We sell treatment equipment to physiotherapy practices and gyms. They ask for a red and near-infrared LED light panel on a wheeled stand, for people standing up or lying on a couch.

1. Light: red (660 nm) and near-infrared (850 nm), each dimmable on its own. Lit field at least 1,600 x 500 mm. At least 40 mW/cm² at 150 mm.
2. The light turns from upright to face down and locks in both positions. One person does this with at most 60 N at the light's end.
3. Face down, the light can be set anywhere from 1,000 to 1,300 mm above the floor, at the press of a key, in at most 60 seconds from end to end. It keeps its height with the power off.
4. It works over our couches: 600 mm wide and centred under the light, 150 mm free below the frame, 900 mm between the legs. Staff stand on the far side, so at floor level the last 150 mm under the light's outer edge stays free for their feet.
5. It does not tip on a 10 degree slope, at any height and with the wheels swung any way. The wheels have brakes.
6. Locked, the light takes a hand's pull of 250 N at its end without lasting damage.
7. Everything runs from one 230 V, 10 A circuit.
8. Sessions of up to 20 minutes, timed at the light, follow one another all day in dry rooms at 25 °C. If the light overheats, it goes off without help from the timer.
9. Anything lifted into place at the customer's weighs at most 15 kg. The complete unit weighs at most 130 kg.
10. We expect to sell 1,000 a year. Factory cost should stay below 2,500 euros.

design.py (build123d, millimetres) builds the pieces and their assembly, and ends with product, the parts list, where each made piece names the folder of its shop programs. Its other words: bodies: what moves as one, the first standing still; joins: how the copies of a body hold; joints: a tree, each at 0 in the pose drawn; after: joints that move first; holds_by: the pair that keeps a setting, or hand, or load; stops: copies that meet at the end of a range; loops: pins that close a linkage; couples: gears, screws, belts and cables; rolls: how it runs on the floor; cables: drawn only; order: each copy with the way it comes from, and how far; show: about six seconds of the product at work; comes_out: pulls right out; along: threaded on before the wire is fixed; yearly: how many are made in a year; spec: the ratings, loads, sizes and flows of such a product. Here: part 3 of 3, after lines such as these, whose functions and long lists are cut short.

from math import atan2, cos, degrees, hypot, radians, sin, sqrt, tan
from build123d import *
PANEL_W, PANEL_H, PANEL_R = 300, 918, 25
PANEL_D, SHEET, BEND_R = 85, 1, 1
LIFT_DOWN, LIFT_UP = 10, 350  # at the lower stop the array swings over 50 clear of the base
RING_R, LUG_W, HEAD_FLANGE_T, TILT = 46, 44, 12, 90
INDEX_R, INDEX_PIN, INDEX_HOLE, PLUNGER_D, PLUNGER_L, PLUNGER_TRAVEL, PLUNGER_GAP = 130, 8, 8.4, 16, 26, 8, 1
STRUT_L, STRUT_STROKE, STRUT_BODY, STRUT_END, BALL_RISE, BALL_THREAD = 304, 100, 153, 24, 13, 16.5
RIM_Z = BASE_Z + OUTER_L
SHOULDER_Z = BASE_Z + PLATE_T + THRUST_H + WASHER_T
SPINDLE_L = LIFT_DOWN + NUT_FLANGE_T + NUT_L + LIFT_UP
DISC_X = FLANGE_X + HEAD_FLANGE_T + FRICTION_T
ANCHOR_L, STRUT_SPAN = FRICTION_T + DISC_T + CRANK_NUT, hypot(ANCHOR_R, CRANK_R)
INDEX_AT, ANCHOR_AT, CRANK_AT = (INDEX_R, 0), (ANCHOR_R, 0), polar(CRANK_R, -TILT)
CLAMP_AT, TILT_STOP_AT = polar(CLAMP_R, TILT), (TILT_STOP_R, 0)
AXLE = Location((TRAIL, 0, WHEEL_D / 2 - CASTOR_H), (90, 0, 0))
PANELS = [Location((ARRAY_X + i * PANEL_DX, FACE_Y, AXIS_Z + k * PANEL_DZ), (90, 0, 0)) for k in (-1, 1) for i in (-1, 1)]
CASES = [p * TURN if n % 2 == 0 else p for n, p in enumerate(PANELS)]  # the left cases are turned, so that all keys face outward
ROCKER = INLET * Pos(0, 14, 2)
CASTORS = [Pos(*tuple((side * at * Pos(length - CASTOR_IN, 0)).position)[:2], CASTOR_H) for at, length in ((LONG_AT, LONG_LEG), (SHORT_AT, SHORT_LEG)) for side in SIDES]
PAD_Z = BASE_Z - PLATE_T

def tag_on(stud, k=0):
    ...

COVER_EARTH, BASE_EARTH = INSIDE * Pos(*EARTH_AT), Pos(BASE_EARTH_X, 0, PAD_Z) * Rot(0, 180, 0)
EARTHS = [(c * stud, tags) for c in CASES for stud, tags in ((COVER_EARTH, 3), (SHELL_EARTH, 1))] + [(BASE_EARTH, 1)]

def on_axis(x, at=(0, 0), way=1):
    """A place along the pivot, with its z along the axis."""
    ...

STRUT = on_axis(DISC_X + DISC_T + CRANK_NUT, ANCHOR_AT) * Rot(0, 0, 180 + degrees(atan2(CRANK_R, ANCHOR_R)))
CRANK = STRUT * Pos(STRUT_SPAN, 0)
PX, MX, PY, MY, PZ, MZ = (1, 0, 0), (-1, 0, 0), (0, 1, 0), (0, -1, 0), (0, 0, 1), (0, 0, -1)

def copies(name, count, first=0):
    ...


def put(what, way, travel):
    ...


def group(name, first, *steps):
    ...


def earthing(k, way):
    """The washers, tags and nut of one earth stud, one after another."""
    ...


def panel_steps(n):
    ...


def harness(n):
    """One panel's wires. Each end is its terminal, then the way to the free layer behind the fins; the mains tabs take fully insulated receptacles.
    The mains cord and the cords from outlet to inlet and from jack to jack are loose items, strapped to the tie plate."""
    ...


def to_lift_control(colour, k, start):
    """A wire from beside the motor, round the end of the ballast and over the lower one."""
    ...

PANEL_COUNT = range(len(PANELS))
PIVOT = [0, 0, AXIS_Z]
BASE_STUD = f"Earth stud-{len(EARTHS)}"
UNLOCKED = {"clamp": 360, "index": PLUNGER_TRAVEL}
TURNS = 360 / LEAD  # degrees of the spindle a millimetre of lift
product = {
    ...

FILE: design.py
    "joints": [
        {"name": "motor", "type": "hinge", "on": "frame", "moves": "spindle", "at": [0, 0, SHOULDER_Z], "axis": MZ, "range": [-LIFT_DOWN * TURNS, LIFT_UP * TURNS],
         "holds_by": ["Motor shaft-1", "Lift motor-1"]},
        {"name": "lift", "type": "slide", "on": "frame", "moves": "mast", "at": [0, 0, RIM_Z], "axis": PZ, "range": [-LIFT_DOWN, LIFT_UP]},
        {"name": "clamp", "type": "screw", "on": "mast", "moves": "knob", "at": on_axis(DISC_X, CLAMP_AT).position, "axis": PX, "pitch": 1, "range": [0, 8 * 360], "comes_out": True},
        {"name": "index", "type": "slide", "on": "mast", "moves": "index pin", "at": on_axis(DISC_X, INDEX_AT).position, "axis": MX, "range": [0, PLUNGER_TRAVEL],
         "holds_by": ["Index pin-1", "Plunger body-1"]},  # sprung out; drawn back and turned a quarter it rests
        {"name": "tilt", "type": "hinge", "on": "mast", "moves": "array", "at": PIVOT, "axis": PX, "range": [0, TILT], "after": UNLOCKED, "holds_by": ["Index pin-1", "Index disc-1"]},
        {"name": "strut swing", "type": "hinge", "on": "mast", "moves": "strut", "at": STRUT.position, "axis": PX},
        {"name": "strut stroke", "type": "slide", "on": "strut", "moves": "strut rod", "at": CRANK.position, "axis": STRUT.x_axis.direction,
         "range": [STRUT_L - STRUT_STROKE - STRUT_SPAN, STRUT_L - STRUT_SPAN]},
        *[{"name": f"mains {n + 1}", "type": "hinge", "on": "array", "moves": f"rocker {n + 1}", "at": (c * ROCKER).position, "axis": (c * ROCKER).y_axis.direction, "range": [0, 18],
           "holds_by": [f"Mains rocker-{n + 1}", f"Mains inlet-{n + 1}"]} for n, c in enumerate(CASES)],
        *[{"name": f"swivel {k + 1}", "type": "hinge", "on": "frame", "moves": f"castor {k + 1}", "at": c.position, "axis": PZ} for k, c in enumerate(CASTORS)],
        *[{"name": f"wheel {k + 1}", "type": "hinge", "on": f"castor {k + 1}", "moves": f"wheel {k + 1}", "at": (c * AXLE).position, "axis": PY,
           "holds_by": [f"Castor wheels-{k + 1}", f"Castor hood-{k + 1}"]} for k, c in enumerate(CASTORS)]],
    "loops": [{"between": ["strut rod", "array"], "at": CRANK.position, "axis": PX}],
    "couples": [{"follows": "lift", "drive": "motor", "ratio": 1 / TURNS, "between": ["Lift nut-1", "Spindle-1"]}],
    "stops": [{"joint": "lift", "at": -LIFT_DOWN, "between": ["Lift nut-1", "Spindle washer-1"]}, {"joint": "lift", "at": LIFT_UP, "between": ["Lift nut-1", "Stop disc-1"]},
              *[{"joint": "tilt", "at": at, "between": ["Tilt stop-1", "Head flange-1"]} for at in (0, TILT)]],

    "rolls": {"along": PX, "wheels": [[f"wheel {k + 1}", f"Castor tyre-{2 * k + 1}"] for k in range(4)]},
    "cables": [*[wire for n in PANEL_COUNT for wire in harness(n)],
               *[to_lift_control(colour, k, Vector(114 - 4 * k, 21, PAD_Z - 22)) for k, colour in enumerate(("red", "black", "grey"), 1)],
               to_lift_control("green", 0, (tag_on(BASE_EARTH) * Pos(16, 0, 2)).position)],
    "order": [  # each weldment is coated when its last weld is made, and each case is wired before it is closed
        {"put": ["Base plate-1"]}, put("Column pad-1", MZ, 50), put(BASE_STUD, MZ, 15), put(copies("Cross tube", 2), MZ, 50), put(copies("Base rail", 2), MZ, 50),
        put(copies("Long leg", 2) + copies("Short leg", 2), MZ, 50), put(copies("Castor socket", 4), MZ, 45),
        *earthing(len(EARTHS) - 1, MZ), put(copies("Ballast", 2), MZ, 50), put("Lower ballast-1", MZ, 50), put(copies("Ballast washer", 4), MZ, 10),
        put(copies("Ballast bolt", 2) + copies("Long ballast bolt", 2), MZ, 95),
        *[put([f"Castor {part}-{k + 1}" for part in ("stem", "hood", "wheels")] + copies("Castor tyre", 2, 2 * k), MZ, 25) for k in range(4)],
        group("nut", "Lift nut-1", put("Lower guide-1", PZ, 30), put("Nut clip-1", PZ, 10)),
        group("screw", "Spindle-1", put("Spindle washer-1", MZ, 60), put(["Thrust bearing ring-1", "Thrust bearing-1"], MZ, 60), put("@nut", PZ, SPINDLE_L),
              put("Stop disc-1", PZ, 10), put("Stop screw-1", PZ, 15)),
        group("inner", "Top plate-1", put("Inner tube-1", MZ, 20), put("Guide collar-1", MZ, 600), put("@screw", MZ, SPINDLE_L), put("Guide pin-1", MY, 10), put("Guide pin-2", PY, 10)),
        group("column", "Outer tube-1", put("Foot plate-1", MZ, 20), put("@inner", PZ, 640), put("Collar screw-1", MY, 10), put("Collar screw-2", PY, 10),
              put("Spindle shim-1", MZ, 40), put("Spindle pin-1", MX, 40)),
        put("@column", PZ, 50), put(copies("Column bolt", 4), MZ, 25), put(["Lift motor-1", "Motor shaft-1"], MZ, 40), put(copies("Motor screw", 3), MZ, 45),
        put(copies("Rivet nut", 2), MZ, 15), put("Lift control-1", MZ, 40), put(copies("Lift control screw", 2), MZ, 15),
        group("handset", "Handset-1", put("Handset magnet-1", MY, 10)), put("@handset", PY, 20),
        group("head", "Head tube-1", put("Head disc-1", MX, 35), put("Head flange-1", PX, 20), put("Anchor boss-1", PX, 20), put(copies("Head foot", 2), MZ, 20),
              put("Pivot bush-1", MX, 40), put("Pivot bush-2", PX, 20), put(copies("Vent plug", 2), MY, 10), put("Plunger nut-1", MX, 10), put(["Plunger body-1", "Index pin-1"], MX, 50)),
        put("@head", PZ, 20), put(copies("Head bolt", 4), PZ, 15),
        group("carrier", "Index disc-1", put("Pivot shaft-1", PX, 120), put("Tilt stop-1", PX, 25), put("Arm-1", PX, 20), put(copies("Panel rail", 4), MY, 20), put("Tie plate-1", MY, 30),
              put("Arm plug-1", PX, 20), put(copies("Rail plug", 8)[::2], MZ, 15), put(copies("Rail plug", 8)[1::2], PZ, 15)),
        put("@carrier", PX, 110), put("Pivot washer-1", MX, 25), put("Pivot bolt-1", MX, 40),
        # The ball studs go in first, and the sockets snap on while a clamp holds the gas spring 8 short
        put("Crank nut-1", PX, 10), put([*copies("Ball stud", 2), "Gas spring tube-1", "Gas spring rod-1"], PX, 20),
        put("Friction washer-1", PZ, 35), put("Clamp washer-1", PX, 10), put("Clamp knob-1", PX, 30),
        *[step for n in PANEL_COUNT for step in panel_steps(n)]],
    "show": [{"move": {"roll": -200}, "seconds": 0.8}, {"light": True, "move": {f"mains {n + 1}": 18 for n in PANEL_COUNT}, "seconds": 1}, {"move": UNLOCKED, "seconds": 0.5},
             {"move": {"tilt": TILT}, "seconds": 1.8}, {"move": {"clamp": 0, "index": 0}, "seconds": 0.4}, {"move": {"motor": 250 * TURNS}, "seconds": 2}],
    "spec": {"volts": 230, "watts": 1950, "size": [None, None, 2046],
             "loads": [{"on": "Side band-2", "newtons": 250, "way": MY, "at": (PANELS[1] * Pos(0, -PANEL_H / 2, -PANEL_D / 2)).position}],  # a hand's full force at the array's end
             "work": [{"drive": "motor", "by": "motor", "out": "lift", "travel": LIFT_DOWN + LIFT_UP, "newtons": 1300, "rated": 4000}]},  # the mast's weight and the friction of its guides
}
